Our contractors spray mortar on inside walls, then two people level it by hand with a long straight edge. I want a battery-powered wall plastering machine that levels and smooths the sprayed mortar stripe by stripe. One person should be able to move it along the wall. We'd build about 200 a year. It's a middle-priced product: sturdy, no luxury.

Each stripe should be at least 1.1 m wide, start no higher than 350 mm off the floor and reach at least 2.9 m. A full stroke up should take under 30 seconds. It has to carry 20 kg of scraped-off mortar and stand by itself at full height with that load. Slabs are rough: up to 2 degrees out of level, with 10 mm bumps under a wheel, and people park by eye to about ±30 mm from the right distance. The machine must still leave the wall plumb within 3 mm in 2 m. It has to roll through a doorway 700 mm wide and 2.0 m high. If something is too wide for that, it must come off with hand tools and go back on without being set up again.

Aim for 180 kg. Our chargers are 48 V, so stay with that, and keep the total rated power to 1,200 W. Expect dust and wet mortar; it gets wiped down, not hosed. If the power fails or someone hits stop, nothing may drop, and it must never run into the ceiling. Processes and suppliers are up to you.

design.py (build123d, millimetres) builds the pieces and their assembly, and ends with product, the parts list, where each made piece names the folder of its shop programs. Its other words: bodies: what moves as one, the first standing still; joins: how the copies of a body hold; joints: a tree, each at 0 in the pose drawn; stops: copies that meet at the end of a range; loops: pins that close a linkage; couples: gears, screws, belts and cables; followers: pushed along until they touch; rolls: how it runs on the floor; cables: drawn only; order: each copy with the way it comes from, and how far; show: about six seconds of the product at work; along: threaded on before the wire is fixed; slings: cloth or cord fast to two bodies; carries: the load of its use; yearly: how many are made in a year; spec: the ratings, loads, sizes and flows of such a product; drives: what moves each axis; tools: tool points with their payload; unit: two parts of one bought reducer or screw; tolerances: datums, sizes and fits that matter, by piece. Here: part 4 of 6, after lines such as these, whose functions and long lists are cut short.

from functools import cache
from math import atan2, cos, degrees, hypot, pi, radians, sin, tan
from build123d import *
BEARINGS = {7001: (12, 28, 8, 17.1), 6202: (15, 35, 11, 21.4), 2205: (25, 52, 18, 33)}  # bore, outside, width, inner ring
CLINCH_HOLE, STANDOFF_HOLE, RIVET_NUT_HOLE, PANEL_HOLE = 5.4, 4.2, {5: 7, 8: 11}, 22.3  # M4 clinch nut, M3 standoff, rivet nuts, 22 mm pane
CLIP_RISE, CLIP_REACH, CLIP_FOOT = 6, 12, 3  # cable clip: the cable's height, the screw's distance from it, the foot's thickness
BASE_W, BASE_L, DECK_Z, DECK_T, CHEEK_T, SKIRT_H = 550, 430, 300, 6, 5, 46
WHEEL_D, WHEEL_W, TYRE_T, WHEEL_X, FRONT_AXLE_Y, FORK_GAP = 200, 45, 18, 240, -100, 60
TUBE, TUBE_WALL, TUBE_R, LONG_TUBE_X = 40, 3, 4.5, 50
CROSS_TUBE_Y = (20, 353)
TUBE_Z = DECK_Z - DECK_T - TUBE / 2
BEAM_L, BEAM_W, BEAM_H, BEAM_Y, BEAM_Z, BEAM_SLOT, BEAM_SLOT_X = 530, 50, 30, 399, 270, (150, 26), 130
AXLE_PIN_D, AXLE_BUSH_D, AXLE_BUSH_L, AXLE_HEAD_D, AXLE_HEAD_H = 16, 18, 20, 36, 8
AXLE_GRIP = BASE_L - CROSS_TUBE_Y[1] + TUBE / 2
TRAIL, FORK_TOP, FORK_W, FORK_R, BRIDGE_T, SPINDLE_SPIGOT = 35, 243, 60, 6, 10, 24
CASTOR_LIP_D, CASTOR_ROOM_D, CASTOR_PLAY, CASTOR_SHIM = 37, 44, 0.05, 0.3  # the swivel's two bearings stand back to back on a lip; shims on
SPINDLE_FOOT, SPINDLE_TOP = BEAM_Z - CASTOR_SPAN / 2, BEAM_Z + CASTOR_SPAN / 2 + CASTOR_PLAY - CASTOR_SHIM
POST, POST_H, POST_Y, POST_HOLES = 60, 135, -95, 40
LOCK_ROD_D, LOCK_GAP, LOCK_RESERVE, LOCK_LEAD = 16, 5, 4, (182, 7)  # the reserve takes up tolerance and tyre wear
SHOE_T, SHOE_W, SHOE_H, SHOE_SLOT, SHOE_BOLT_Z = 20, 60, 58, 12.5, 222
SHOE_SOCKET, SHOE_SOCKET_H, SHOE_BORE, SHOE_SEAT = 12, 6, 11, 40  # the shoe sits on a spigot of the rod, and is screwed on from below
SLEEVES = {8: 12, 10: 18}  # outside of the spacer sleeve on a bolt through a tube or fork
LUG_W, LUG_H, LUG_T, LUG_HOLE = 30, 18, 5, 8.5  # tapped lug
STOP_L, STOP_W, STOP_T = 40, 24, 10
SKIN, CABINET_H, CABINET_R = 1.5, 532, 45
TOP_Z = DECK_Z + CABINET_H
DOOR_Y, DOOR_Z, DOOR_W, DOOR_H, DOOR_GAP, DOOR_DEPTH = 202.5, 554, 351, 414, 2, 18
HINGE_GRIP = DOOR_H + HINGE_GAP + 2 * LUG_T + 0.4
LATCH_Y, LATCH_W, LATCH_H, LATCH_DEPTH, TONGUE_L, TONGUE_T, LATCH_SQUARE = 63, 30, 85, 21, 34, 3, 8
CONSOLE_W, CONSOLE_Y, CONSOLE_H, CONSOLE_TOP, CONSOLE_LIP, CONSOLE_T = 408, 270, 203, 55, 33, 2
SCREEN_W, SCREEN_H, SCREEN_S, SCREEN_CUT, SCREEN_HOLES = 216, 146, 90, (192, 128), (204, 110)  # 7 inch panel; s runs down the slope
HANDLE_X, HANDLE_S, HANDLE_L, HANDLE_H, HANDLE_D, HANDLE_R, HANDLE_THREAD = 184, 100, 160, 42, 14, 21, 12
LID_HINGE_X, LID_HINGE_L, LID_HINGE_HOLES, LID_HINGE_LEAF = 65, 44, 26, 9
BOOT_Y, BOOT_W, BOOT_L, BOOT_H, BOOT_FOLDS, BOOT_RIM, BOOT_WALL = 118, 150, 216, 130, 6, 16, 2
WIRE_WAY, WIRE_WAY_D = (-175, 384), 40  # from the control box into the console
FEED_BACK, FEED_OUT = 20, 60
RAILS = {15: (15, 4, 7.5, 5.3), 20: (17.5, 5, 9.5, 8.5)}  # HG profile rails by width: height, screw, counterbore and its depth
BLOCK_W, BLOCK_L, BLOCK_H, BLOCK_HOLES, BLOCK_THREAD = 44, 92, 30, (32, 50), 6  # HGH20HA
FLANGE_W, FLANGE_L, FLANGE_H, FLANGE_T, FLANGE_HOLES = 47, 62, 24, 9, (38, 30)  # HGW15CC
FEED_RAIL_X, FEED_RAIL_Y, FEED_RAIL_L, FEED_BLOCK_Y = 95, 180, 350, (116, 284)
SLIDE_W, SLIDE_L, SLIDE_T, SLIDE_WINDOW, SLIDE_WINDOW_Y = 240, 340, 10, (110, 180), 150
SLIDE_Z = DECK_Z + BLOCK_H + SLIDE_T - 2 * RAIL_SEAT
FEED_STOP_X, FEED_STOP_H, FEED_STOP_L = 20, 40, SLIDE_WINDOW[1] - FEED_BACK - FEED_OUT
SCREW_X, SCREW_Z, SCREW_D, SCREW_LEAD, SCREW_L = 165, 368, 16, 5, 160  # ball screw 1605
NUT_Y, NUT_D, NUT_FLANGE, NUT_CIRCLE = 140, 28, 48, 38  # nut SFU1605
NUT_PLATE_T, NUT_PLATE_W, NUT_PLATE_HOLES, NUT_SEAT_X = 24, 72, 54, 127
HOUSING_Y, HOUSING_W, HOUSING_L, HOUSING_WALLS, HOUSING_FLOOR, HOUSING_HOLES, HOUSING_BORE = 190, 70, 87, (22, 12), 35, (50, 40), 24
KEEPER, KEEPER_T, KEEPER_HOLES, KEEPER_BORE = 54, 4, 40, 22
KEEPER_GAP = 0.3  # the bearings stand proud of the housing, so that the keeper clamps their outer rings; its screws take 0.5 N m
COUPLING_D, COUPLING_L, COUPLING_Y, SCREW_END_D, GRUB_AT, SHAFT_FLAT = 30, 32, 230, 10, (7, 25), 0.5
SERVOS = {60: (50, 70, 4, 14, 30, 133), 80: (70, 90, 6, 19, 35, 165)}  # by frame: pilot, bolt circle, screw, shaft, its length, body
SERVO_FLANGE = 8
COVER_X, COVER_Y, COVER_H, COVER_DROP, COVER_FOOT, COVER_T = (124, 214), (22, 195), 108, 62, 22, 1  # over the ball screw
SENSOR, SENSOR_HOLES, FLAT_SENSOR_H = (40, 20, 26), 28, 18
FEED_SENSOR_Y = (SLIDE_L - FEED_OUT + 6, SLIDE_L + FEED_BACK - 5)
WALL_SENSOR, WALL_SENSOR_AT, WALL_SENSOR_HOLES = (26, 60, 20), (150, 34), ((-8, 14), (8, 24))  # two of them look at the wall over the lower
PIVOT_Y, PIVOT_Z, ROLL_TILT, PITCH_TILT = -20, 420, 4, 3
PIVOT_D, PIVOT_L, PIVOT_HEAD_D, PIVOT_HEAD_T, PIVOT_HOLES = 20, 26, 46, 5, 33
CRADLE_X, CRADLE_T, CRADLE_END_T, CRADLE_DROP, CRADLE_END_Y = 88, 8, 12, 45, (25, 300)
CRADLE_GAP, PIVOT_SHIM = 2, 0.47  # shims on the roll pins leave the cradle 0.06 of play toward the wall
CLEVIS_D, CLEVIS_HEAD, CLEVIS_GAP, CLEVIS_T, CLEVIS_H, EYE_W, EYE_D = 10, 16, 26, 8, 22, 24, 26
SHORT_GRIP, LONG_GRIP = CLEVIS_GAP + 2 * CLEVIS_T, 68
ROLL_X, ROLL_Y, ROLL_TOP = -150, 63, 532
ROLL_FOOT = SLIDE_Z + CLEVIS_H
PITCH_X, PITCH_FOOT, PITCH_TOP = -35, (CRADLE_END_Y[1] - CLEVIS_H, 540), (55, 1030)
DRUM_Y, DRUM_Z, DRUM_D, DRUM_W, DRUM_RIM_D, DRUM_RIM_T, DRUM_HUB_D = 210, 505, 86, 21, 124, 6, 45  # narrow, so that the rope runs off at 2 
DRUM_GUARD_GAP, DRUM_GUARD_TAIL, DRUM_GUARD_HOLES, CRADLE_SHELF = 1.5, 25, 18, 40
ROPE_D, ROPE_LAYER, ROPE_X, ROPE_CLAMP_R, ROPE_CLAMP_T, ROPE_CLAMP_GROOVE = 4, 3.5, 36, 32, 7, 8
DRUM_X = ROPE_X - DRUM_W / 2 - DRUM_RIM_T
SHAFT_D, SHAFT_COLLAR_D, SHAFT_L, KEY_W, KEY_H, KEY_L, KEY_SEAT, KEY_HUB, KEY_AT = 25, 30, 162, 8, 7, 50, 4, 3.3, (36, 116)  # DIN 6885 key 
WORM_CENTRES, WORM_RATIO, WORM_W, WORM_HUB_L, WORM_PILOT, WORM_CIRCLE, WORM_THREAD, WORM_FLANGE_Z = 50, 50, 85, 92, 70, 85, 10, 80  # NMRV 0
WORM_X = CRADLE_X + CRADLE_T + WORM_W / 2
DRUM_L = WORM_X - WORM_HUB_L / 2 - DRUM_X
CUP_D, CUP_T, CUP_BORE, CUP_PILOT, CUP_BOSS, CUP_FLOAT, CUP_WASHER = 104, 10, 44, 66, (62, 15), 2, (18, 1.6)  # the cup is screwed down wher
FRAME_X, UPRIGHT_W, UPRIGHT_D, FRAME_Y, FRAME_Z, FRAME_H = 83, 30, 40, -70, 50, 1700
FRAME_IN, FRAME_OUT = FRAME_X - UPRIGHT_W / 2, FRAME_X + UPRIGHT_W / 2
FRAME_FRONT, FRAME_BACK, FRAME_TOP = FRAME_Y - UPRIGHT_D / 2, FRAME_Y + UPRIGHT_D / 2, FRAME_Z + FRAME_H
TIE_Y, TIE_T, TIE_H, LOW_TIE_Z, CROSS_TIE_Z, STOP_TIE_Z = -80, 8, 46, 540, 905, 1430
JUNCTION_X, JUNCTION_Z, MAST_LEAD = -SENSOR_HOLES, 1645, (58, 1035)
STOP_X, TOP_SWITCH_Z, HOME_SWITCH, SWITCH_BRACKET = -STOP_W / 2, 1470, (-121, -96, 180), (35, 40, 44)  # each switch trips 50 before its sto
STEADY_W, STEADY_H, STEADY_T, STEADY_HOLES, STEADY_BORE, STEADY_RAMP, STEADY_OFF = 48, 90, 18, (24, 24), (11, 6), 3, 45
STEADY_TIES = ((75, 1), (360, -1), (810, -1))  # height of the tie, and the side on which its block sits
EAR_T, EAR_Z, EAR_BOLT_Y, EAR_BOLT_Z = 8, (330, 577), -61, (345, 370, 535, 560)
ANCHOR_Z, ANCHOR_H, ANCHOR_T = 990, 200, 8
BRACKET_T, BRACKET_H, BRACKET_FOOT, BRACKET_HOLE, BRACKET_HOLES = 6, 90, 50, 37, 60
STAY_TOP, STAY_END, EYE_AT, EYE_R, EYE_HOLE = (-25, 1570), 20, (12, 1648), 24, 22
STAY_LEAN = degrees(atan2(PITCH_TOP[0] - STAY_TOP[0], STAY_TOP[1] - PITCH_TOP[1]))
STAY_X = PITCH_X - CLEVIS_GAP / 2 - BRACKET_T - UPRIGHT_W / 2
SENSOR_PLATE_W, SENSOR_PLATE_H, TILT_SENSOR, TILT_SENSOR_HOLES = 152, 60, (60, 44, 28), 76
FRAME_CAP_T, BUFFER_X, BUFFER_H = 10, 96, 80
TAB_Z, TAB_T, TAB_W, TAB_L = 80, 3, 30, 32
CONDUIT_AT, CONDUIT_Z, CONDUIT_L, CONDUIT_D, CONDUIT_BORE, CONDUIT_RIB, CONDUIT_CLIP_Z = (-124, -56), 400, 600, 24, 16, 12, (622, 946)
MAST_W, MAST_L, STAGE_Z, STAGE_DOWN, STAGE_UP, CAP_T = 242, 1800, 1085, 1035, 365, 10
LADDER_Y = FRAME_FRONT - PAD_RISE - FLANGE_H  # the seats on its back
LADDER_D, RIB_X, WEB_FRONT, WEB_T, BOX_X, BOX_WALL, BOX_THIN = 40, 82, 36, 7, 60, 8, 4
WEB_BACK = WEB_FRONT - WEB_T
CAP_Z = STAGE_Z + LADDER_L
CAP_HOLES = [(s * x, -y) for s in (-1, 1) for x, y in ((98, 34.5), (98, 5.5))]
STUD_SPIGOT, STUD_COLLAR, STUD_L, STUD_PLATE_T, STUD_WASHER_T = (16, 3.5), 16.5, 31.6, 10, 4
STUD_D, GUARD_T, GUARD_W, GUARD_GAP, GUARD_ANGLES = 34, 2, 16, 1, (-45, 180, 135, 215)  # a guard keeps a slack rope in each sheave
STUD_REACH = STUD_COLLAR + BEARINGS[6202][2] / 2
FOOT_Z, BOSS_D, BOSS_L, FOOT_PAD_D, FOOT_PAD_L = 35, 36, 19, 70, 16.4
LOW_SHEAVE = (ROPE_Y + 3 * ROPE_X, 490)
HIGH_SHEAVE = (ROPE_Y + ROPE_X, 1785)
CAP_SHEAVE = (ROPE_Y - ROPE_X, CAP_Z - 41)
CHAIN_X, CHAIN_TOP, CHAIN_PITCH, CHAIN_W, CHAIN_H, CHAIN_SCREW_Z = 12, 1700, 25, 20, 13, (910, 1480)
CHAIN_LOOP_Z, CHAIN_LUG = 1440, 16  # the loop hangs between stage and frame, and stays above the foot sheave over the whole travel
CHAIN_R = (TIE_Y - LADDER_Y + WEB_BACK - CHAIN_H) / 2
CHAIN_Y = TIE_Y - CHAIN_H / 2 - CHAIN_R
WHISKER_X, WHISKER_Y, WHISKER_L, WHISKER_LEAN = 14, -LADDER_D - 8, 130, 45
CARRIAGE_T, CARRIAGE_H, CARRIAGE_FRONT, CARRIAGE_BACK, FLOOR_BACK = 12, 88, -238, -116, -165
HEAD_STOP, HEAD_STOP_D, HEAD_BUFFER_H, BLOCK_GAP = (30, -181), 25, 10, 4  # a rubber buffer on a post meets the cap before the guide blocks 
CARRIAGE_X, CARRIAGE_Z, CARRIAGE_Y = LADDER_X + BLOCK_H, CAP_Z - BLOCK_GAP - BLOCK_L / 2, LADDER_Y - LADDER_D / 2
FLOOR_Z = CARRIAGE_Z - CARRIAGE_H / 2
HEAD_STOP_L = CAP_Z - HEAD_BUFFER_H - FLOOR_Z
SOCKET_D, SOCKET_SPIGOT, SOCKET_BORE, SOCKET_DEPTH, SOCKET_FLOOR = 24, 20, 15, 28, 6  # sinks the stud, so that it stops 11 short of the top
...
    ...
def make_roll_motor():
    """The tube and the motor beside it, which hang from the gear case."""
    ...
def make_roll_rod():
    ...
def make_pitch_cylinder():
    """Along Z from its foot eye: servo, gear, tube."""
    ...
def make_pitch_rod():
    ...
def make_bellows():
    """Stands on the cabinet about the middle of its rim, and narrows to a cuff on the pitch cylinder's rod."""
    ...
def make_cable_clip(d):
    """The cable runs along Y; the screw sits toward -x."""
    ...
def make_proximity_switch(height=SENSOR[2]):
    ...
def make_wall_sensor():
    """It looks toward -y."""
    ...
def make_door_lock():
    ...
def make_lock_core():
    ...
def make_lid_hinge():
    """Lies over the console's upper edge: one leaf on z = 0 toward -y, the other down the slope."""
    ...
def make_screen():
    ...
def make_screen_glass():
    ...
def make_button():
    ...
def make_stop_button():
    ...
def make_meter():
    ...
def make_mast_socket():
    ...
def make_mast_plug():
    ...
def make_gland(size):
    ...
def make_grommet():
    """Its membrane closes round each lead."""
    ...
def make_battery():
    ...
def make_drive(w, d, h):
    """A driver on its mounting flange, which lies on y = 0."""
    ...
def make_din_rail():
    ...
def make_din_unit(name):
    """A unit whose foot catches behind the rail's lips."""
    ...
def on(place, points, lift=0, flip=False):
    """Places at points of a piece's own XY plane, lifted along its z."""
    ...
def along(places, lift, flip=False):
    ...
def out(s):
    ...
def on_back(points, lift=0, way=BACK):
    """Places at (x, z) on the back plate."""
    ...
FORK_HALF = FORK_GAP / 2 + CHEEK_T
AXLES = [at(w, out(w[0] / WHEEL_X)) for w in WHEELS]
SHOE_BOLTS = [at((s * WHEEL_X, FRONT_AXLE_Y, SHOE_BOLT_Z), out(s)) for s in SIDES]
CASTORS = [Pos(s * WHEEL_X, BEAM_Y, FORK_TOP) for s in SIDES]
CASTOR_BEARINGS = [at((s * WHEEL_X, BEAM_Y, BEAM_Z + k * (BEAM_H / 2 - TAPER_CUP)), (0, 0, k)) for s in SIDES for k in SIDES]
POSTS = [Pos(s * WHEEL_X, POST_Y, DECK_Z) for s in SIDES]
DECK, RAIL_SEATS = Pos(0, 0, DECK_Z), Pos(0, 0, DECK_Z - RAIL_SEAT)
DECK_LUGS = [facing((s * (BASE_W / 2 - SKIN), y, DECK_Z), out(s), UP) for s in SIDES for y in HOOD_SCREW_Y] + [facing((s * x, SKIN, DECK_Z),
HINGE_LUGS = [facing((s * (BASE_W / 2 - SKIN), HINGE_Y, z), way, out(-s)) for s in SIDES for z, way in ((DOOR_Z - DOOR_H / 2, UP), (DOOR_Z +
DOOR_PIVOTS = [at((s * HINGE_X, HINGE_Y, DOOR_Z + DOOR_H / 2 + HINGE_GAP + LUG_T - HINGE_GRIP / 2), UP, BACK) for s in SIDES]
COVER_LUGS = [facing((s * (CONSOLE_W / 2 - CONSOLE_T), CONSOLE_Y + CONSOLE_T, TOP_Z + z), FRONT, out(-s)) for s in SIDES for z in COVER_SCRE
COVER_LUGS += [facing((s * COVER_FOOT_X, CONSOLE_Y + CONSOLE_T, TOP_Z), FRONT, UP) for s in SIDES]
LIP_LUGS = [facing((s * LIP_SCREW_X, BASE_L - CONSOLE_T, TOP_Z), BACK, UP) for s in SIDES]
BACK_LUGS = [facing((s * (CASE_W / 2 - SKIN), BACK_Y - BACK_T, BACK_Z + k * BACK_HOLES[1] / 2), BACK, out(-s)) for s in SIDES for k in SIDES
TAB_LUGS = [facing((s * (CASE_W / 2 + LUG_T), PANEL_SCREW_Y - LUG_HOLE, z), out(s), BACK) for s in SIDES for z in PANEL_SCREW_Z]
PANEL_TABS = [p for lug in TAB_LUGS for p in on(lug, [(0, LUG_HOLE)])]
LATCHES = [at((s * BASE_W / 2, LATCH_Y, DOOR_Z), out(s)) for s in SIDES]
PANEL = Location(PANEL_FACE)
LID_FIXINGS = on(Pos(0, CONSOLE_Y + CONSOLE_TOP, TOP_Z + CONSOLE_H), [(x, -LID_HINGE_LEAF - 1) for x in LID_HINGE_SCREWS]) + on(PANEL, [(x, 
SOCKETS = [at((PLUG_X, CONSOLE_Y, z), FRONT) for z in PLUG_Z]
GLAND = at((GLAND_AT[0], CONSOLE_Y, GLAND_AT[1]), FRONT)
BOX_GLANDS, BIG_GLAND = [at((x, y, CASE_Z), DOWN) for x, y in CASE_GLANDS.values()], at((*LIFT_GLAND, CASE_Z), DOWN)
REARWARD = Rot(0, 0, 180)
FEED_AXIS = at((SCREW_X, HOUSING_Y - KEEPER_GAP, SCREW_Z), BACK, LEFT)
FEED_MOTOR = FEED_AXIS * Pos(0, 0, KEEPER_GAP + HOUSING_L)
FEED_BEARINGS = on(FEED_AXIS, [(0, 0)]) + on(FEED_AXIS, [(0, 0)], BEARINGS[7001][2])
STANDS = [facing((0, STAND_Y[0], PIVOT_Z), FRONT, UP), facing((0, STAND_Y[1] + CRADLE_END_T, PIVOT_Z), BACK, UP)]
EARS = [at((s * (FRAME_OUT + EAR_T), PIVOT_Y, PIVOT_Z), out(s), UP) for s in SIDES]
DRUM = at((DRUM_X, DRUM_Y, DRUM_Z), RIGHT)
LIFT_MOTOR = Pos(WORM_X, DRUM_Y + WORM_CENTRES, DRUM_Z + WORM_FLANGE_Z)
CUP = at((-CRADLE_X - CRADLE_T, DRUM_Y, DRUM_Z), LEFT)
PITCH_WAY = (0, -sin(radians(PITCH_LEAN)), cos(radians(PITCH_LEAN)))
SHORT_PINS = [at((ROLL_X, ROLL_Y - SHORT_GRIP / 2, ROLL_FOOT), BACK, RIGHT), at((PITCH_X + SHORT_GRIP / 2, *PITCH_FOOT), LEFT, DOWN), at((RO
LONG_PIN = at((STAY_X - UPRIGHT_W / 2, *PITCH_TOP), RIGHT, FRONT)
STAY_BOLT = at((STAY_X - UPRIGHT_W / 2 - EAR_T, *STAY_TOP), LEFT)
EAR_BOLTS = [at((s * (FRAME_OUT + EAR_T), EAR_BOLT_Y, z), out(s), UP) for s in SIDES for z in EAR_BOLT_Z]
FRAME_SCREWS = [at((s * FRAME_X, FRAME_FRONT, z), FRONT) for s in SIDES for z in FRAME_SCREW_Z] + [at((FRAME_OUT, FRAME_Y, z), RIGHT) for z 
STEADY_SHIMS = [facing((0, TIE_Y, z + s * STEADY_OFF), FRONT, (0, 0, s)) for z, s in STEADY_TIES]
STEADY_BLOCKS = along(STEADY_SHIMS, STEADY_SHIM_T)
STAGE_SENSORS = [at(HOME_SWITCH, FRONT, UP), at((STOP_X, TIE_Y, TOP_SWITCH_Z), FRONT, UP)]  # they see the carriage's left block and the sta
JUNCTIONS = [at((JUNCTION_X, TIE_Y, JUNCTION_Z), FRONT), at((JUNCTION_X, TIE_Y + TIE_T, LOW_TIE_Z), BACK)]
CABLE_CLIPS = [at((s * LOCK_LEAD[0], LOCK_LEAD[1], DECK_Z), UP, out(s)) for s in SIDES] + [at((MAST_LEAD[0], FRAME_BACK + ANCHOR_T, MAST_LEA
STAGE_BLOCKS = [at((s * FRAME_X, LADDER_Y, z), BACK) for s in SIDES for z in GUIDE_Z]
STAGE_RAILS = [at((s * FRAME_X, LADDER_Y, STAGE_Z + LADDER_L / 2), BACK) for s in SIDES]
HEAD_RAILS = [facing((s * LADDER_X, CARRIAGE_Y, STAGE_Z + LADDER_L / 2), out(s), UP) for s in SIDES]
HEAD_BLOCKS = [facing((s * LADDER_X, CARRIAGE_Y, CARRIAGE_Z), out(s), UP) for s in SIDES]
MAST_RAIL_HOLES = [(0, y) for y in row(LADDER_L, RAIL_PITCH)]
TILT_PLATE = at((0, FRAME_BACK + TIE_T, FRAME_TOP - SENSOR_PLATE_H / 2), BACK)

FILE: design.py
STUDS = [at((ROPE_X + STUD_REACH, *LOW_SHEAVE), LEFT, FRONT), at((ROPE_X + STUD_REACH, *HIGH_SHEAVE), LEFT, DOWN),
         at((0, LADDER_Y - WEB_BACK, STAGE_Z + FOOT_Z), BACK, UP), at((STUD_REACH - ROPE_X, *CAP_SHEAVE), LEFT, BACK)]  # low, high, foot, cap
PLATE_STUDS = [STUDS[1], STUDS[3]]
CAP = Pos(0, LADDER_Y, CAP_Z)
FACE = at((0, CARRIAGE_FRONT - CARRIAGE_T, CARRIAGE_Z), FRONT)
RAIL_MID = RAIL_Y - BAR / 2
LOWER_RAIL, TOP_RAIL = at((0, RAIL_MID, ARM_Z), DOWN), Pos(0, RAIL_MID, RAIL_TOP - BAR / 2)
STRIP_SCREWS = [(x, 0) for x in STRIP_SCREW_X]

PLACES = {
    "Deck": [DECK],
    "Side plate": [Pos(s * (BASE_W - CHEEK_T) / 2 - CHEEK_T / 2, 0, DECK_Z) for s in SIDES],
    "Inner cheek": [Pos(s * (WHEEL_X - FORK_HALF + CHEEK_T / 2) - CHEEK_T / 2, 0, DECK_Z) for s in SIDES],
    "Outrigger cap": [Pos(s * WHEEL_X, 0, DECK_Z) for s in SIDES],
    "Rear plate": [Pos(0, BASE_L, DECK_Z)],
    "Front tube": [at((0, CROSS_TUBE_Y[0], TUBE_Z), RIGHT)],
    "Axle tube": [at((0, CROSS_TUBE_Y[1], TUBE_Z), RIGHT)],
    "Long tube": [at((s * LONG_TUBE_X, sum(CROSS_TUBE_Y) / 2, TUBE_Z), FRONT) for s in SIDES],
    "Deck lug": DECK_LUGS,
    "Feed stop": [Pos(FEED_STOP_X, SLIDE_WINDOW_Y + (FEED_BACK - FEED_OUT) / 2, DECK_Z)],
    "Axle beam": [Pos(0, BEAM_Y, BEAM_Z)],
    "Axle bush": [at((0, BEAM_Y + s * BEAM_W / 2, BEAM_Z), (0, -s, 0)) for s in SIDES],
    "Axle pin": [at((0, BASE_L, BEAM_Z), FRONT)],
    "Axle clip": [at((0, BASE_L - AXLE_GRIP - 0.3, BEAM_Z), FRONT, UP)],
    "Castor bridge": CASTORS,
    "Castor cheek": [castor * Pos(s * (FORK_GAP + CHEEK_T) / 2, 0, 0) for castor in CASTORS for s in SIDES],
    "Castor spindle": CASTORS,
    "Castor bearing inner": CASTOR_BEARINGS,
    "Castor bearing outer": CASTOR_BEARINGS,
    "Castor shim": along(CASTORS, SPINDLE_TOP - FORK_TOP),
    "Castor washer": along(CASTORS, SPINDLE_TOP - FORK_TOP + CASTOR_SHIM),
    "Castor screw": along(CASTORS, SPINDLE_TOP - FORK_TOP + CASTOR_SHIM + 2),
    "Tyre": AXLES,
    "Wheel centre": AXLES,
    "Wheel sleeve": along(AXLES, -FORK_GAP / 2),
    "Wheel bolt": along(AXLES, FORK_HALF),
    "Wheel nut": along(AXLES, -FORK_HALF, True),
    "Lock actuator": POSTS,
    "Lock rod": [Pos(s * WHEEL_X, FRONT_AXLE_Y, WHEEL_D + LOCK_GAP + SHOE_H) for s in SIDES],
    "Lock screw": [p for post in POSTS for p in on(post, grid(POST_HOLES, POST_HOLES), -CHEEK_T, True)],
    "Lock shoe": [at((s * WHEEL_X, FRONT_AXLE_Y, WHEEL_D + LOCK_GAP), RIGHT) for s in SIDES],
    "Shoe screw": [at((s * WHEEL_X, FRONT_AXLE_Y, WHEEL_D + LOCK_GAP + SHOE_SEAT), DOWN) for s in SIDES],
    "Shoe bolt": along(SHOE_BOLTS, FORK_HALF),
    "Shoe sleeve": along(SHOE_BOLTS, -FORK_HALF),
    "Shoe nut": along(SHOE_BOLTS, -FORK_HALF, True),
    "Lock lead clip": CABLE_CLIPS[:2],
    "Mast lead clip": CABLE_CLIPS[2:],
    "Cable clip screw": [p for clip in CABLE_CLIPS for p in on(clip, [(-CLIP_REACH, 0)], CLIP_FOOT)],
    # cabinet and console
    "Cabinet shell": [DECK],
    "Front panel": [Pos(0, SKIN, DECK_Z)],
    "Control box": [Pos(0, CASE_Y, CASE_Z)],
    "Box side": [Pos(s * (CASE_W - SKIN) / 2, CASE_Y, CASE_Z) for s in SIDES],
    "Rear panel": [Pos(0, BASE_L, DECK_Z)],
    "Panel tab": PANEL_TABS,
    "Panel gasket": [Pos(0, BASE_L - SKIN, CASE_Z)],
    "Panel screw": along(PANEL_TABS, PANEL_TAB_T),
    "Hood lug": COVER_LUGS + LIP_LUGS + BACK_LUGS + TAB_LUGS,
    "Hinge lug": HINGE_LUGS,
    "Hood screw": [p for lug in DECK_LUGS for p in on(lug, [(0, LUG_HOLE)], SKIN)],
    "Door strike": [facing((s * (BASE_W / 2 - DOOR_DEPTH - CONSOLE_T), SKIN, DOOR_Z), out(s), BACK) for s in SIDES],
    "Door": [at((s * BASE_W / 2, DOOR_Y, DOOR_Z), out(s)) for s in SIDES],
    "Door pivot": DOOR_PIVOTS,
    "Hinge clip": [p for pivot in DOOR_PIVOTS for s in SIDES for p in along([pivot], s * HINGE_GRIP / 2, s < 0)],
    "Door lock": LATCHES,
    "Lock core": LATCHES,
    "Door lock nut": along(LATCHES, -SKIN, True),
    "Lock tongue": along(LATCHES, -LATCH_DEPTH),
    "Tongue washer": along(LATCHES, -LATCH_DEPTH - TONGUE_T, True),
    "Tongue screw": along(LATCHES, -LATCH_DEPTH - TONGUE_T - 1.2, True),
    "Console shell": [Pos(0, CONSOLE_Y, TOP_Z)],
    "Console cover": [Pos(0, CONSOLE_Y + CONSOLE_T, TOP_Z)],
    "Console panel": [PANEL],
    "Console screw": [p for lug in COVER_LUGS + LIP_LUGS for p in on(lug, [(0, LUG_HOLE)], CONSOLE_T)],
    "Lid hinge": [Pos(s * LID_HINGE_X, CONSOLE_Y + CONSOLE_TOP, TOP_Z + CONSOLE_H) for s in SIDES],
    "Lid hinge screw": along(LID_FIXINGS, 2),
    "Lid hinge nut": along(LID_FIXINGS, -CONSOLE_T, True),
    "Touch screen": on(PANEL, [(0, SCREEN_S)]),
    "Screen glass": on(PANEL, [(0, SCREEN_S)]),
    "Screen screw": on(PANEL, grid(*SCREEN_HOLES, (0, SCREEN_S)), -CONSOLE_T, True),
    "Button": on(PANEL, BUTTONS),
    "Stop button": on(PANEL, [STOP_BUTTON]),
    "Charge meter": on(PANEL, [METER]),
    "Button nut": on(PANEL, [*BUTTONS, STOP_BUTTON, METER], -CONSOLE_T, True),
    "Handle": on(PANEL, [(s * HANDLE_X, HANDLE_S) for s in SIDES]),
    "Handle lug": [PANEL * at((x, y, -CONSOLE_T), UP, out(x / HANDLE_X)) for x, y in HANDLE_SCREWS[:2]],
    "Handle top screw": on(PANEL, HANDLE_SCREWS[:2], -CONSOLE_T - LUG_T, True),
    "Handle screw": on(PANEL, HANDLE_SCREWS[2:], -CONSOLE_T, True),
    "Mast socket": SOCKETS,
    "Socket nut": along(SOCKETS, -CONSOLE_T, True),
    "Mast plug": SOCKETS,
    "Gland": [GLAND, *BOX_GLANDS],
    "Gland nut": along([GLAND], -CONSOLE_T, True) + along(BOX_GLANDS, -SKIN, True),
    "Lift gland": [BIG_GLAND],
    "Lift gland nut": along([BIG_GLAND], -SKIN, True),
    "Grommet": [Pos(*WIRE_WAY, TOP_Z)],
    "Bellows": [Pos(PITCH_X, BOOT_Y, TOP_Z)],
    "Bellows screw": on(Pos(0, 0, TOP_Z), BOOT_SCREWS, BOOT_WALL),

    "Bellows nut": on(Pos(0, 0, TOP_Z), BOOT_SCREWS, -SKIN, True),
    # battery and controls
    "Battery tray": [Pos(*BATTERY_AT, DECK_Z)],
    "Battery": [Pos(*BATTERY_AT, DECK_Z + TRAY_T)],
    "Battery strap": [at((STRAP_X, BATTERY_AT[1], DECK_Z + TRAY_T), UP, out(s)) for s in SIDES],
    "Strap screw": on(DECK, STRAP_SCREWS, 2 * TRAY_T),
    "Back plate": [Pos(0, BACK_Y, BACK_Z)],
    "Back plate screw": on_back(grid(*BACK_HOLES, (0, BACK_Z))),
    "Back plate nut": on_back(DRIVE_SCREWS + DIN_SCREWS, -BACK_T, FRONT),
    "Lift driver": [Pos(LIFT_DRIVE_X, BACK_Y, DRIVE_Z) * REARWARD],
    "Servo driver": [Pos(x, BACK_Y, DRIVE_Z) * REARWARD for x in DRIVE_X[1:]],
    "Lock driver": [Pos(DRIVE_X[0], BACK_Y, DRIVE_Z) * REARWARD],
    "Driver screw": on_back(DRIVE_SCREWS, 3),
    "DIN rail": [Pos(DIN_X, BACK_Y, DIN_Z) * REARWARD],
    "DIN rail screw": on_back(DIN_SCREWS, 1),
    **{name: [Pos(unit[0], BACK_Y, DIN_Z) * REARWARD] for name, unit in DIN_UNITS.items()},
    "Main board": [facing((BOARD_AT[0], BACK_Y + BOARD_LIFT, BOARD_AT[1]), BACK, UP)],
    "Standoff": on_back(BOARD_SCREWS, -BACK_T),
    "Board screw": on_back(BOARD_SCREWS, BOARD_LIFT + BOARD_T),
    # feed
    "Feed rail": [RAIL_SEATS * Pos(s * FEED_RAIL_X, FEED_RAIL_Y) for s in SIDES],
    "Feed rail screw": on(RAIL_SEATS, FEED_RAIL_HOLES, RAILS[20][0] - RAILS[20][3]),
    "Feed rail cap": on(RAIL_SEATS, FEED_RAIL_HOLES, RAILS[20][0]),
    "Feed block": on(RAIL_SEATS, FEED_BLOCKS),
    "Feed switch": on(DECK, [(0, y) for y in FEED_SENSOR_Y]),
    "Feed switch screw": on(DECK, FEED_SENSOR_SCREWS, 6),
    "Wall sensor": on(DECK, [(s * WALL_SENSOR_AT[0], WALL_SENSOR_AT[1]) for s in SIDES]),
    "Wall sensor screw": on(DECK, WALL_SENSOR_SCREWS, WALL_SENSOR[2]),
    "Slide plate": [Pos(0, 0, SLIDE_Z)],
    "Slide washer": on(Pos(0, 0, SLIDE_Z), SLIDE_SCREWS),
    "Slide screw": on(Pos(0, 0, SLIDE_Z), SLIDE_SCREWS, 1),
    "Roll stand": STANDS,
    "Nut plate": [facing((SCREW_X, NUT_Y, SCREW_Z), FRONT, UP)],
    "Nut plate screw": on(Pos(0, 0, SCREW_Z), NUT_PLATE_SCREWS, NUT_FLANGE / 2),
    "Clevis lug": [facing((ROLL_X, ROLL_Y + s * (CLEVIS_GAP + CLEVIS_T) / 2, ROLL_FOOT), FRONT, UP) for s in SIDES] + [facing((PITCH_X + s * (CLEVIS_GAP + CLEVIS_T) / 2, *PITCH_FOOT), RIGHT, FRONT) for s in SIDES],
    "Ball nut": [at((SCREW_X, NUT_Y, SCREW_Z), BACK)],
    "Ball nut screw": on(at((SCREW_X, NUT_Y - NUT_PLATE_T, SCREW_Z), FRONT), ring(NUT_CIRCLE)),
    "Flange nut": on(at((SCREW_X, NUT_Y, SCREW_Z), BACK), ring(NUT_CIRCLE), 10),
    "Ball screw": [FEED_AXIS],
    "Screw housing": [Pos(SCREW_X, HOUSING_Y, SCREW_Z)],
    "Housing screw": on(DECK, HOUSING_SCREWS, -DECK_T, True),
    "Feed bearing inner": FEED_BEARINGS,
    "Feed bearing outer": FEED_BEARINGS,
    "Feed shim": along([FEED_AXIS], 2 * BEARINGS[7001][2]),
    "Feed lock nut": along([FEED_AXIS], 2 * BEARINGS[7001][2] + 2),
    "Bearing keeper": along([FEED_AXIS], 0, True),
    "Keeper screw": on(FEED_AXIS, grid(KEEPER_HOLES, KEEPER_HOLES), -KEEPER_T, True),
    "Coupling": along([FEED_AXIS], KEEPER_GAP + COUPLING_Y - HOUSING_Y),
    "Coupling screw": [at((SCREW_X, COUPLING_Y + y, SCREW_Z + d / 2 - SHAFT_FLAT + 8)) for y, d in zip(GRUB_AT, (SCREW_END_D, SERVOS[60][3]))],
    "Feed stator": [FEED_MOTOR * Rot(0, 0, -90)],
    "Feed rotor": [FEED_MOTOR],
    "Feed motor screw": on(FEED_MOTOR, ring(SERVOS[60][1]), SERVO_FLANGE),
    "Screw cover": [DECK],
    "Cover screw": on(DECK, COVER_FOOT_SCREWS, COVER_T),
    # cradle, cylinders and winch
    "Cradle side": [Pos(s * (CRADLE_X + CRADLE_T / 2), PIVOT_Y, PIVOT_Z) for s in SIDES],
    "Cradle front": [Pos(0, CRADLE_END_Y[0], PIVOT_Z)],
    "Cradle back": [Pos(0, CRADLE_END_Y[1], PIVOT_Z)],
    "Roll arm": [Pos(ROLL_X, ROLL_Y + s * (CLEVIS_GAP + CLEVIS_T) / 2, ROLL_TOP) for s in SIDES],
    "Pivot bush": along(STANDS, -CRADLE_END_T - CRADLE_GAP) + along(EARS, -EAR_T - CRADLE_GAP),
    "Pivot shim": along(STANDS, -CRADLE_END_T, True),
    "Pivot pin": STANDS + EARS,
    "Roll pin screw": [p for pin in STANDS for p in on(pin, ring(PIVOT_HOLES, 0, 2), PIVOT_HEAD_T)],
    "Pitch pin screw": [p for pin in EARS for p in on(pin, ring(PIVOT_HOLES, 0, 2), PIVOT_HEAD_T)],
    "Roll cylinder head": [Pos(ROLL_X, ROLL_Y, ROLL_TOP)],
    "Roll cylinder": [Pos(ROLL_X, ROLL_Y, ROLL_TOP)],
    "Roll rod": [Pos(ROLL_X, ROLL_Y, ROLL_FOOT)],
    "Pitch cylinder": [at((PITCH_X, *PITCH_FOOT), PITCH_WAY)],
    "Pitch rod": [at((PITCH_X, *PITCH_TOP), PITCH_WAY)],
    "Short pin": SHORT_PINS,
    "Long pin": [LONG_PIN],
    "Pin clip": along(SHORT_PINS, SHORT_GRIP + 0.3) + along([LONG_PIN], LONG_GRIP + 0.3),
    "Rope drum": [DRUM],
    "Drum shaft": [DRUM],
    "Drum key": [at((DRUM_X + z, DRUM_Y + SHAFT_D / 2 - KEY_SEAT, DRUM_Z), BACK) for z in KEY_AT],
    "Shaft washer": along([DRUM], DRUM_L + WORM_HUB_L),
    "Shaft screw": along([DRUM], DRUM_L + WORM_HUB_L + 3),
    "Rope clamp": on(DRUM, [(-ROPE_CLAMP_R, 0)], 0, True),
    "Rope clamp screw": on(DRUM, [(-ROPE_CLAMP_R, 0)], -ROPE_CLAMP_T, True),
    "Drum guard": [Pos(ROPE_X, DRUM_Y, DRUM_Z)],
    "Drum guard screw": on(Pos(0, 0, PIVOT_Z + CRADLE_SHELF), DRUM_GUARD_SCREWS, GUARD_T),
    "Drum bearing inner": along([CUP], -CRADLE_T),
    "Drum bearing outer": along([CUP], -CRADLE_T),
    "Bearing cup": [CUP],
    "Cup washer": on(CUP, ring(WORM_CIRCLE, 0), CUP_T),
    "Cup screw": on(CUP, ring(WORM_CIRCLE, 0), CUP_T + CUP_WASHER[1]),
    "Reducer case": [Pos(CRADLE_X + CRADLE_T, DRUM_Y, DRUM_Z)],
    "Worm wheel": [at((WORM_X, DRUM_Y, DRUM_Z), RIGHT)],
    "Worm": along([LIFT_MOTOR], -WORM_FLANGE_Z),
    "Reducer screw": on(at((CRADLE_X, DRUM_Y, DRUM_Z), LEFT), ring(WORM_CIRCLE)),
    "Lift stator": [LIFT_MOTOR * Rot(0, 0, -90)],
    "Lift rotor": [LIFT_MOTOR],
    "Lift motor screw": on(LIFT_MOTOR, ring(SERVOS[80][1]), SERVO_FLANGE),
    # mast frame
    "Left upright": [Pos(-FRAME_X, FRAME_Y, FRAME_Z + FRAME_H / 2)],
    "Right upright": [Pos(FRAME_X, FRAME_Y, FRAME_Z + FRAME_H / 2)],
    "Cross tie": [at((0, TIE_Y, CROSS_TIE_Z), FRONT)],
    "Sensor tie": [at((0, TIE_Y, z), FRONT) for z in (LOW_TIE_Z, JUNCTION_Z)],
    "Stop tie": [at((0, TIE_Y, STOP_TIE_Z), FRONT)],
    "Stop lug": [at((STOP_X, TIE_Y + TIE_T - STOP_L / 2, STOP_Z), UP, BACK)],
    "Junction box": JUNCTIONS,
    "Junction box screw": [p for box in JUNCTIONS for p in on(box, ring(SENSOR_HOLES, 0, 2), 6)],
    "Block tie": [facing((0, TIE_Y, z), FRONT, (0, 0, s)) for z, s in STEADY_TIES],
    "Steady shim": STEADY_SHIMS,
    "Steady block": STEADY_BLOCKS,
    "Steady screw": [p for block in STEADY_BLOCKS for p in on(block, STEADY_SCREWS, STEADY_T - STEADY_BORE[1])],
    "Stage switch": STAGE_SENSORS,
    "Stage switch screw": [p for switch in STAGE_SENSORS for p in on(switch, ring(SENSOR_HOLES, 0, 2), 6)],
    "Switch bracket": [Pos(-FRAME_OUT, *HOME_SWITCH[1:])],
    "Switch bracket screw": [at((-FRAME_OUT - TAB_T, y, z), LEFT) for y, z in SWITCH_BRACKET_SCREWS],
    "Pivot ear": [Pos(s * (FRAME_OUT + EAR_T / 2), PIVOT_Y, PIVOT_Z) for s in SIDES],
    "Ear bolt": EAR_BOLTS,
    "Ear sleeve": along(EAR_BOLTS, -EAR_T, True),
    "Ear nut": along(EAR_BOLTS, -EAR_T - UPRIGHT_W, True),
    "Anchor plate": [Pos(0, FRAME_BACK, ANCHOR_Z)],
    "Clevis bracket": [at((PITCH_X + s * CLEVIS_GAP / 2, FRAME_BACK + ANCHOR_T, PITCH_TOP[1]), (0, 0, s), out(s)) for s in SIDES],
    "Bracket screw": [at((x, FRAME_BACK + ANCHOR_T + BRACKET_T, z), BACK) for x, z in BRACKET_SCREWS],
    "Stay": [at((STAY_X, (STAY_TOP[0] + PITCH_TOP[0]) / 2, (STAY_TOP[1] + PITCH_TOP[1]) / 2), (0, -sin(radians(STAY_LEAN)), cos(radians(STAY_LEAN))))],
    "Lifting eye": [Pos(STAY_X - UPRIGHT_W / 2 - EAR_T, *STAY_TOP)],
    "Stay bolt": [STAY_BOLT],
    "Stay sleeve": along([STAY_BOLT], -EAR_T, True),
    "Stay nut": along([STAY_BOLT], -EAR_T - UPRIGHT_W, True),
    "Guide pad": along(STAGE_BLOCKS, FLANGE_H, True),
    "Guide pad screw": [at((s * FRAME_X, FRAME_FRONT + TUBE_WALL, z), BACK) for s in SIDES for z in PAD_SCREW_Z],
    "Stage block": STAGE_BLOCKS,
    "Stage block screw": [p for block in STAGE_BLOCKS for p in on(block, grid(*FLANGE_HOLES), FLANGE_H - FLANGE_T, True)],
    "Sensor plate": [TILT_PLATE],
    "Attitude sensor": [TILT_PLATE],
    "Attitude sensor screw": on(TILT_PLATE, ring(TILT_SENSOR_HOLES, 0, 2), 4),
    "Upright cap": [at((s * BUFFER_X, FRAME_Y, FRAME_TOP), UP, out(s)) for s in SIDES],
    "Buffer": [Pos(s * BUFFER_X, FRAME_Y, FRAME_TOP + FRAME_CAP_T) for s in SIDES],
    "Low sheave plate": [Pos(ROPE_X + STUD_REACH, *LOW_SHEAVE)],
    "High sheave plate": [Pos(ROPE_X + STUD_REACH, *HIGH_SHEAVE)],
    "Rivet nut": [at((s * FRAME_OUT, y, z), out(-s)) for s in SIDES for y, z in RIVET_NUTS[s]],
    "Frame nut": along(FRAME_SCREWS, 0, True),
    "Frame screw": FRAME_SCREWS,
    "Foot tab": [at((s * FRAME_OUT, FRAME_FRONT + 4, TAB_Z), (0, 0, s), out(s)) for s in SIDES],
    "Tab screw": [at((s * (FRAME_OUT + TAB_T), y, z), out(s)) for s in SIDES for y, z in TAB_SCREWS],
    "Conduit": [Pos(*CONDUIT_AT, CONDUIT_Z)],
    "Conduit clip": [Pos(*CONDUIT_AT, z) for z in CONDUIT_CLIP_Z],
    "Conduit clip screw": [at((-FRAME_OUT - 4, y, z), LEFT) for y, z in CLIP_SCREWS],
    # sheaves and stage
    "Sheave stud": STUDS[1:],
    "Load pin": STUDS[:1],
    "Load pin nut": along(STUDS[:1], -STUD_PLATE_T, True),
    "Rope guard": [stud * Rot(0, 0, angle) for stud, angle in zip(STUDS, GUARD_ANGLES)],
    "Sheave": along(STUDS, STUD_REACH),
    "Sheave bearing inner": along(STUDS, STUD_COLLAR),
    "Sheave bearing outer": along(STUDS, STUD_COLLAR),
    "Sheave clip": along(STUDS, STUD_L - 4),
    "Stud washer": along(PLATE_STUDS, -STUD_PLATE_T, True),
    "Stud screw": along(PLATE_STUDS, -STUD_PLATE_T - STUD_WASHER_T, True),
    "Ladder": [Pos(0, LADDER_Y, STAGE_Z)],
    "Stage rail": STAGE_RAILS,
    "Stage rail screw": [p for rail in STAGE_RAILS for p in on(rail, MAST_RAIL_HOLES, RAILS[15][0] - RAILS[15][3])],
    "Carriage rail": HEAD_RAILS,
    "Carriage rail screw": [p for rail in HEAD_RAILS for p in on(rail, MAST_RAIL_HOLES, RAILS[20][0] - RAILS[20][3])],
    "Carriage rail cap": [p for rail in HEAD_RAILS for p in on(rail, MAST_RAIL_HOLES, RAILS[20][0])],
    "Stage cap": [CAP],
    "Cap sheave plate": [Pos(STUD_REACH - ROPE_X, *CAP_SHEAVE)],
    "Cap screw": on(CAP, CAP_HOLES, CAP_T),
    "Ceiling switch": [CAP * Pos(WHISKER_X, WHISKER_Y, CAP_T) * Rot(0, 0, 90)],
    "Ceiling switch screw": on(CAP, WHISKER_SCREWS, CAP_T + 6),
    "Foot boss": along([STUDS[2]], -WEB_T, True),
    "Boss screw": along([STUDS[2]], 8.5 - WEB_T - BOSS_L, True),
    "Foot pad": along([STUDS[2]], STUD_L),
    "Pad screw": along([STUDS[2]], STUD_L + FOOT_PAD_L - 8.5),
    "Cable chain": [Pos(CHAIN_X, CHAIN_Y - CHAIN_R, CHAIN_LOOP_Z)],
    "Chain tail": [Pos(CHAIN_X, CHAIN_Y + CHAIN_R, CHAIN_LOOP_Z)],
    "Chain screw": [*(at((x, LADDER_Y - WEB_BACK + 4, STAGE_Z + z), BACK) for x, z in CHAIN_SCREWS), at((CHAIN_X + CHAIN_LUG, TIE_Y - 4, JUNCTION_Z), FRONT)],
    # carriage and head
    "Carriage block": HEAD_BLOCKS,
    "Carriage side": [Pos(s * CARRIAGE_SCREW_X, CARRIAGE_Y, CARRIAGE_Z) for s in SIDES],
    "Carriage washer": [p for block in HEAD_BLOCKS for p in on(block, grid(*BLOCK_HOLES), BLOCK_H + CARRIAGE_T)],
    "Carriage side screw": [p for block in HEAD_BLOCKS for p in on(block, grid(*BLOCK_HOLES), BLOCK_H + CARRIAGE_T + 1)],
    "Carriage floor": [Pos(0, CARRIAGE_FRONT, FLOOR_Z)],
    "Floor screw": on(Pos(0, 0, FLOOR_Z), [*FLOOR_SCREWS, HEAD_STOP], -CARRIAGE_T, True),
    "Stop post": [Pos(*HEAD_STOP, FLOOR_Z)],
    "Head buffer": [Pos(*HEAD_STOP, FLOOR_Z + HEAD_STOP_L)],
    "Carriage face": [Pos(0, CARRIAGE_FRONT, CARRIAGE_Z)],
    "Face screw": on(FACE, FACE_SCREWS),
    "Terminal cup": [Pos(*ROPE_END, FLOOR_Z)],
    "Rope terminal": [Pos(*ROPE_END, FLOOR_Z - SOCKET_DEPTH)],
    "Terminal nut": on(Pos(0, 0, FLOOR_Z), [ROPE_END], -SOCKET_DEPTH - SOCKET_FLOOR, True),
    "Head dowel": on(FACE, ring(HEAD_DOWELS, 0, 2), -10),
    "Head plate": [Pos(0, CARRIAGE_FRONT - CARRIAGE_T, CARRIAGE_Z)],
    "Head bolt": on(FACE, HEAD_BOLTS, -CARRIAGE_T, True),
    "Head arm": [Pos(s * ARM_X, RAIL_Y + ARM_L / 2, ARM_Z) for s in SIDES],
    "Arm root screw": [at((s * ARM_X, HEAD_PLATE_Y + CARRIAGE_T, ARM_Z), BACK) for s in SIDES],
    "Arm tip screw": [at((s * ARM_X, RAIL_Y - BAR, ARM_Z), FRONT) for s in SIDES],
    "Lower rail": [LOWER_RAIL],
    "Top rail": [TOP_RAIL],
    "Head post": [Pos(x, RAIL_MID, TROUGH_Z + HEAD_POST_H / 2) for x in HEAD_POST_X],
    "Post screw": [p for rail in (LOWER_RAIL, TOP_RAIL) for p in on(rail, [(x, 0) for x in HEAD_POST_X], BAR / 2)],
    "Back bar": [Pos(0, (RAIL_Y + TROUGH_FRONT) / 2, TROUGH_Z + POST_HOLE_Z)],
    "Back bar screw": [at((s * MID_POST_X, TROUGH_FRONT, TROUGH_Z + POST_HOLE_Z), BACK) for s in SIDES],
    "Wear strip": along([LOWER_RAIL], BAR / 2),
    "Strip screw": on(LOWER_RAIL, STRIP_SCREWS, BAR / 2 + STRIP_T),
    "Trough": [Pos(0, TROUGH_FRONT, TROUGH_Z)],
    "Trough stud": on(Pos(0, 0, TROUGH_Z), TROUGH_SCREWS, SKIN, True),
    "Trough nut": on(Pos(0, 0, TROUGH_Z), TROUGH_SCREWS, TROUGH_NUT_BORE[1] - BAR, True),
    "Blade": [Pos(0, RAIL_Y - BAR, RAIL_TOP) * Rot(-BLADE_ANGLE, 0, 0)],
    "Blade screw": on(TOP_RAIL, STRIP_SCREWS, BAR / 2 + BLADE_T),
    "Top facing": [at((0, RAIL_Y - BAR, RAIL_TOP - (BAR + 3) / 2), FRONT)],
    "Lower facing": [at((0, RAIL_Y - BAR, TROUGH_Z - FACING_NARROW / 2), FRONT)],
    "Post facing": [at((HEAD_POST_X[k], RAIL_Y - BAR, TROUGH_Z + HEAD_POST_H / 2), FRONT) for k in (0, 2, 3)],
}


def copies(name, piece):
    return [place * piece for place in PLACES[name]]


if __name__ == "__main__":
    assembly = Compound(children=[
        PLACES["Deck"][0] * make_deck(),  # Deck-1
        *copies("Side plate", make_side_plate()),  # Side plate
        *copies("Inner cheek", make_inner_cheek()),  # Inner cheek
        *copies("Outrigger cap", make_outrigger_cap()),  # Outrigger cap
        PLACES["Rear plate"][0] * make_rear_plate(),  # Rear plate-1
        PLACES["Front tube"][0] * make_front_tube(),  # Front tube-1
        PLACES["Axle tube"][0] * make_axle_tube(),  # Axle tube-1
        *copies("Long tube", make_long_tube()),  # Long tube
        *copies("Deck lug", make_tapped_lug()),  # Deck lug
        PLACES["Feed stop"][0] * make_feed_stop(),  # Feed stop-1
        PLACES["Axle beam"][0] * make_axle_beam(),  # Axle beam-1
        *copies("Axle bush", make_ring(AXLE_PIN_D, AXLE_BUSH_D, AXLE_BUSH_L)),  # Axle bush
        PLACES["Axle pin"][0] * make_axle_pin(),  # Axle pin-1
        PLACES["Axle clip"][0] * make_e_clip(12),  # Axle clip-1
        *copies("Castor bridge", make_castor_bridge()),  # Castor bridge
        *copies("Castor cheek", make_castor_cheek()),  # Castor cheek
        *copies("Castor spindle", make_castor_spindle()),  # Castor spindle
        *copies("Castor bearing inner", make_taper_cone()),  # Castor bearing inner
        *copies("Castor bearing outer", make_taper_cup()),  # Castor bearing outer
        *copies("Castor shim", make_ring(8.1, 14, CASTOR_SHIM)),  # Castor shim
        *copies("Castor washer", make_ring(8.4, 24, 2)),  # Castor washer
        *copies("Castor screw", make_screw("ISO7380", 8, 12)),  # Castor screw
        *copies("Tyre", make_tyre()),  # Tyre
        *copies("Wheel centre", make_wheel_centre()),  # Wheel centre
        *copies("Wheel sleeve", make_ring(12.1, 19.9, FORK_GAP)),  # Wheel sleeve
        *copies("Wheel bolt", make_screw("ISO4017", 12, 90)),  # Wheel bolt
        *copies("Wheel nut", make_nut(12, 18, 10.8, 3.6)),  # Wheel nut
        *copies("Lock actuator", make_lock_actuator()),  # Lock actuator
        *copies("Lock rod", make_lock_rod()),  # Lock rod
        *copies("Lock screw", make_screw("ISO4762", 5, 12)),  # Lock screw
        *copies("Lock shoe", make_lock_shoe()),  # Lock shoe
        *copies("Shoe screw", make_screw("ISO4762", 6, 25)),  # Shoe screw
        *copies("Shoe bolt", make_screw("ISO4017", 8, 80)),  # Shoe bolt
        *copies("Shoe sleeve", make_ring(8.2, SLEEVES[8], FORK_GAP + CHEEK_T)),  # Shoe sleeve
        *copies("Shoe nut", make_nut(8, 13, 6.8, 2.4)),  # Shoe nut
        *copies("Lock lead clip", make_cable_clip(4)),  # Lock lead clip
        PLACES["Mast lead clip"][0] * make_cable_clip(5),  # Mast lead clip-1
        *copies("Cable clip screw", make_screw("ISO7380", 4, 8)),  # Cable clip screw
        PLACES["Cabinet shell"][0] * make_cabinet_shell(),  # Cabinet shell-1
        PLACES["Front panel"][0] * make_front_panel(),  # Front panel-1
        PLACES["Control box"][0] * make_control_box(),  # Control box-1
        *copies("Box side", make_box_side()),  # Box side
        PLACES["Rear panel"][0] * make_rear_panel(),  # Rear panel-1
        *copies("Panel tab", make_panel_tab()),  # Panel tab
        PLACES["Panel gasket"][0] * make_panel_gasket(),  # Panel gasket-1
        *copies("Panel screw", make_screw("ISO7380", 5, 6)),  # Panel screw
        *copies("Hood lug", make_tapped_lug()),  # Hood lug
        *copies("Hinge lug", make_hinge_lug()),  # Hinge lug
        *copies("Hood screw", make_screw("ISO7380", 5, 8)),  # Hood screw
        *copies("Door strike", make_door_strike()),  # Door strike

        *copies("Door", make_door()),  # Door
        *copies("Door pivot", make_door_pivot()),  # Door pivot
        *copies("Hinge clip", make_e_clip(4)),  # Hinge clip
        *copies("Door lock", make_door_lock()),  # Door lock
        *copies("Lock core", make_lock_core()),  # Lock core
        *copies("Door lock nut", make_nut(22, 26, 4)),  # Door lock nut
        *copies("Lock tongue", make_lock_tongue()),  # Lock tongue
        *copies("Tongue washer", make_ring(5.3, 15, 1.2)),  # Tongue washer
        *copies("Tongue screw", make_screw("ISO7380", 5, 12)),  # Tongue screw
        PLACES["Console shell"][0] * make_console_shell(),  # Console shell-1
        PLACES["Console cover"][0] * make_console_cover(),  # Console cover-1
        PLACES["Console panel"][0] * make_console_panel(),  # Console panel-1
        *copies("Console screw", make_screw("ISO7380", 5, 8)),  # Console screw
        *copies("Lid hinge", make_lid_hinge()),  # Lid hinge
        *copies("Lid hinge screw", make_screw("ISO7380", 4, 8)),  # Lid hinge screw
        *copies("Lid hinge nut", make_clinch_nut()),  # Lid hinge nut
        PLACES["Touch screen"][0] * make_screen(),  # Touch screen-1
        PLACES["Screen glass"][0] * make_screen_glass(),  # Screen glass-1
        *copies("Screen screw", make_screw("ISO4762", 3, 6)),  # Screen screw
        *copies("Button", make_button()),  # Button
        PLACES["Stop button"][0] * make_stop_button(),  # Stop button-1
        PLACES["Charge meter"][0] * make_meter(),  # Charge meter-1
        *copies("Button nut", make_nut(22, 26, 4)),  # Button nut
        *copies("Handle", make_handle()),  # Handle
        *copies("Handle lug", make_handle_lug()),  # Handle lug
        *copies("Handle top screw", make_screw("ISO4762", 6, 16)),  # Handle top screw
        *copies("Handle screw", make_screw("ISO4762", 6, 12)),  # Handle screw
        *copies("Mast socket", make_mast_socket()),  # Mast socket
        *copies("Socket nut", make_nut(22, 26, 4)),  # Socket nut
        *copies("Mast plug", make_mast_plug()),  # Mast plug
        *copies("Gland", make_gland(12)),  # Gland
        *copies("Gland nut", make_nut(12, 18, 6)),  # Gland nut
        PLACES["Lift gland"][0] * make_gland(16),  # Lift gland-1
        PLACES["Lift gland nut"][0] * make_nut(16, 24, 8),  # Lift gland nut-1
        PLACES["Grommet"][0] * make_grommet(),  # Grommet-1
        PLACES["Bellows"][0] * make_bellows(),  # Bellows-1
        *copies("Bellows screw", make_screw("ISO7380", 4, 8)),  # Bellows screw
        *copies("Bellows nut", make_clinch_nut()),  # Bellows nut
        PLACES["Battery tray"][0] * make_battery_tray(),  # Battery tray-1
        PLACES["Battery"][0] * make_battery(),  # Battery-1
        *copies("Battery strap", make_battery_strap()),  # Battery strap
        *copies("Strap screw", make_screw("ISO4762", 6, 8)),  # Strap screw
        PLACES["Back plate"][0] * make_back_plate(),  # Back plate-1
        *copies("Back plate screw", make_screw("ISO7380", 5, 8)),  # Back plate screw
        *copies("Back plate nut", make_clinch_nut()),  # Back plate nut
        PLACES["Lift driver"][0] * make_drive(*LIFT_DRIVE),  # Lift driver-1
        *copies("Servo driver", make_drive(*DRIVE)),  # Servo driver
        PLACES["Lock driver"][0] * make_drive(*DRIVE),  # Lock driver-1
        *copies("Driver screw", make_screw("ISO4762", 4, 8)),  # Driver screw
        PLACES["DIN rail"][0] * make_din_rail(),  # DIN rail-1
        *copies("DIN rail screw", make_screw("ISO7380", 4, 8)),  # DIN rail screw
        PLACES["Breaker"][0] * make_din_unit("Breaker"),  # Breaker-1
        PLACES["Precharge"][0] * make_din_unit("Precharge"),  # Precharge-1
        PLACES["Contactor"][0] * make_din_unit("Contactor"),  # Contactor-1
        PLACES["Terminal block"][0] * make_din_unit("Terminal block"),  # Terminal block-1
        PLACES["Converter"][0] * make_din_unit("Converter"),  # Converter-1
        PLACES["Safety relay"][0] * make_din_unit("Safety relay"),  # Safety relay-1
        PLACES["PLC"][0] * make_din_unit("PLC"),  # PLC-1
        PLACES["Main board"][0] * make_main_board(),  # Main board-1
        *copies("Standoff", make_ring(3, STANDOFF_HOLE, BOARD_LIFT + BACK_T)),  # Standoff
        *copies("Board screw", make_screw("ISO4762", 3, 6)),  # Board screw
        *copies("Feed rail", make_rail(20, FEED_RAIL_L)),  # Feed rail
        *copies("Feed rail screw", make_screw("ISO4762", 5, 14)),  # Feed rail screw
        *copies("Feed rail cap", make_rail_cap()),  # Feed rail cap
        *copies("Feed block", make_guide_block()),  # Feed block
        *copies("Feed switch", make_proximity_switch()),  # Feed switch
        *copies("Feed switch screw", make_screw("ISO4762", 4, 10)),  # Feed switch screw
        *copies("Wall sensor", make_wall_sensor()),  # Wall sensor
        *copies("Wall sensor screw", make_screw("ISO4762", 4, 25)),  # Wall sensor screw
        PLACES["Slide plate"][0] * make_slide_plate(),  # Slide plate-1
        *copies("Slide washer", make_ring(5.3, 10, 1)),  # Slide washer
        *copies("Slide screw", make_screw("ISO4762", 5, 16)),  # Slide screw
        *copies("Roll stand", make_roll_stand()),  # Roll stand
        PLACES["Nut plate"][0] * make_nut_plate(),  # Nut plate-1
        *copies("Nut plate screw", make_screw("ISO4762", 8, 65)),  # Nut plate screw
        *copies("Clevis lug", make_clevis_lug()),  # Clevis lug
        PLACES["Ball nut"][0] * make_ball_nut(),  # Ball nut-1
        *copies("Ball nut screw", make_screw("ISO4762", 5, 45)),  # Ball nut screw
        *copies("Flange nut", make_nut(5, 8, 4.7, 1.5)),  # Flange nut
        PLACES["Ball screw"][0] * make_ball_screw(),  # Ball screw-1
        PLACES["Screw housing"][0] * make_screw_housing(),  # Screw housing-1
        *copies("Housing screw", make_screw("ISO4762", 8, 20)),  # Housing screw
        *copies("Feed bearing inner", make_bearing(7001, "inner")),  # Feed bearing inner
        *copies("Feed bearing outer", make_bearing(7001, "outer")),  # Feed bearing outer
        PLACES["Feed shim"][0] * make_ring(12.1, 16, 2),  # Feed shim-1
        PLACES["Feed lock nut"][0] * make_nut(12, 19, 8),  # Feed lock nut-1
        PLACES["Bearing keeper"][0] * make_bearing_keeper(),  # Bearing keeper-1
        *copies("Keeper screw", make_screw("ISO4762", 4, 12)),  # Keeper screw
        PLACES["Coupling"][0] * make_coupling(),  # Coupling-1
        *copies("Coupling screw", make_screw("ISO4026", 5, 8)),  # Coupling screw
        PLACES["Feed stator"][0] * make_servo_stator(60),  # Feed stator-1
        PLACES["Feed rotor"][0] * make_servo_rotor(60, False),  # Feed rotor-1
        *copies("Feed motor screw", make_screw("ISO4762", 4, 20)),  # Feed motor screw
        PLACES["Screw cover"][0] * make_screw_cover(),  # Screw cover-1
        *copies("Cover screw", make_screw("ISO7380", 4, 8)),  # Cover screw
        *copies("Cradle side", make_cradle_side()),  # Cradle side
        PLACES["Cradle front"][0] * make_cradle_front(),  # Cradle front-1
        PLACES["Cradle back"][0] * make_cradle_back(),  # Cradle back-1
        *copies("Roll arm", make_roll_arm()),  # Roll arm
        *copies("Pivot bush", make_flange_bush()),  # Pivot bush
        *copies("Pivot shim", make_ring(PIVOT_D + 0.1, 28, PIVOT_SHIM)),  # Pivot shim
        *copies("Pivot pin", make_pivot_pin()),  # Pivot pin
        *copies("Roll pin screw", make_screw("ISO4762", 5, 16)),  # Roll pin screw
        *copies("Pitch pin screw", make_screw("ISO4762", 5, 12)),  # Pitch pin screw
        PLACES["Roll cylinder head"][0] * make_roll_head(),  # Roll cylinder head-1
        PLACES["Roll cylinder"][0] * make_roll_motor(),  # Roll cylinder-1
        PLACES["Roll rod"][0] * make_roll_rod(),  # Roll rod-1
        PLACES["Pitch cylinder"][0] * make_pitch_cylinder(),  # Pitch cylinder-1
        PLACES["Pitch rod"][0] * make_pitch_rod(),  # Pitch rod-1
        *copies("Short pin", make_short_pin()),  # Short pin
        PLACES["Long pin"][0] * make_long_pin(),  # Long pin-1
        *copies("Pin clip", make_e_clip(8)),  # Pin clip
        PLACES["Rope drum"][0] * make_rope_drum(),  # Rope drum-1
        PLACES["Drum shaft"][0] * make_drum_shaft(),  # Drum shaft-1
        *copies("Drum key", make_key()),  # Drum key
        PLACES["Shaft washer"][0] * make_ring(8.4, 36, 3),  # Shaft washer-1
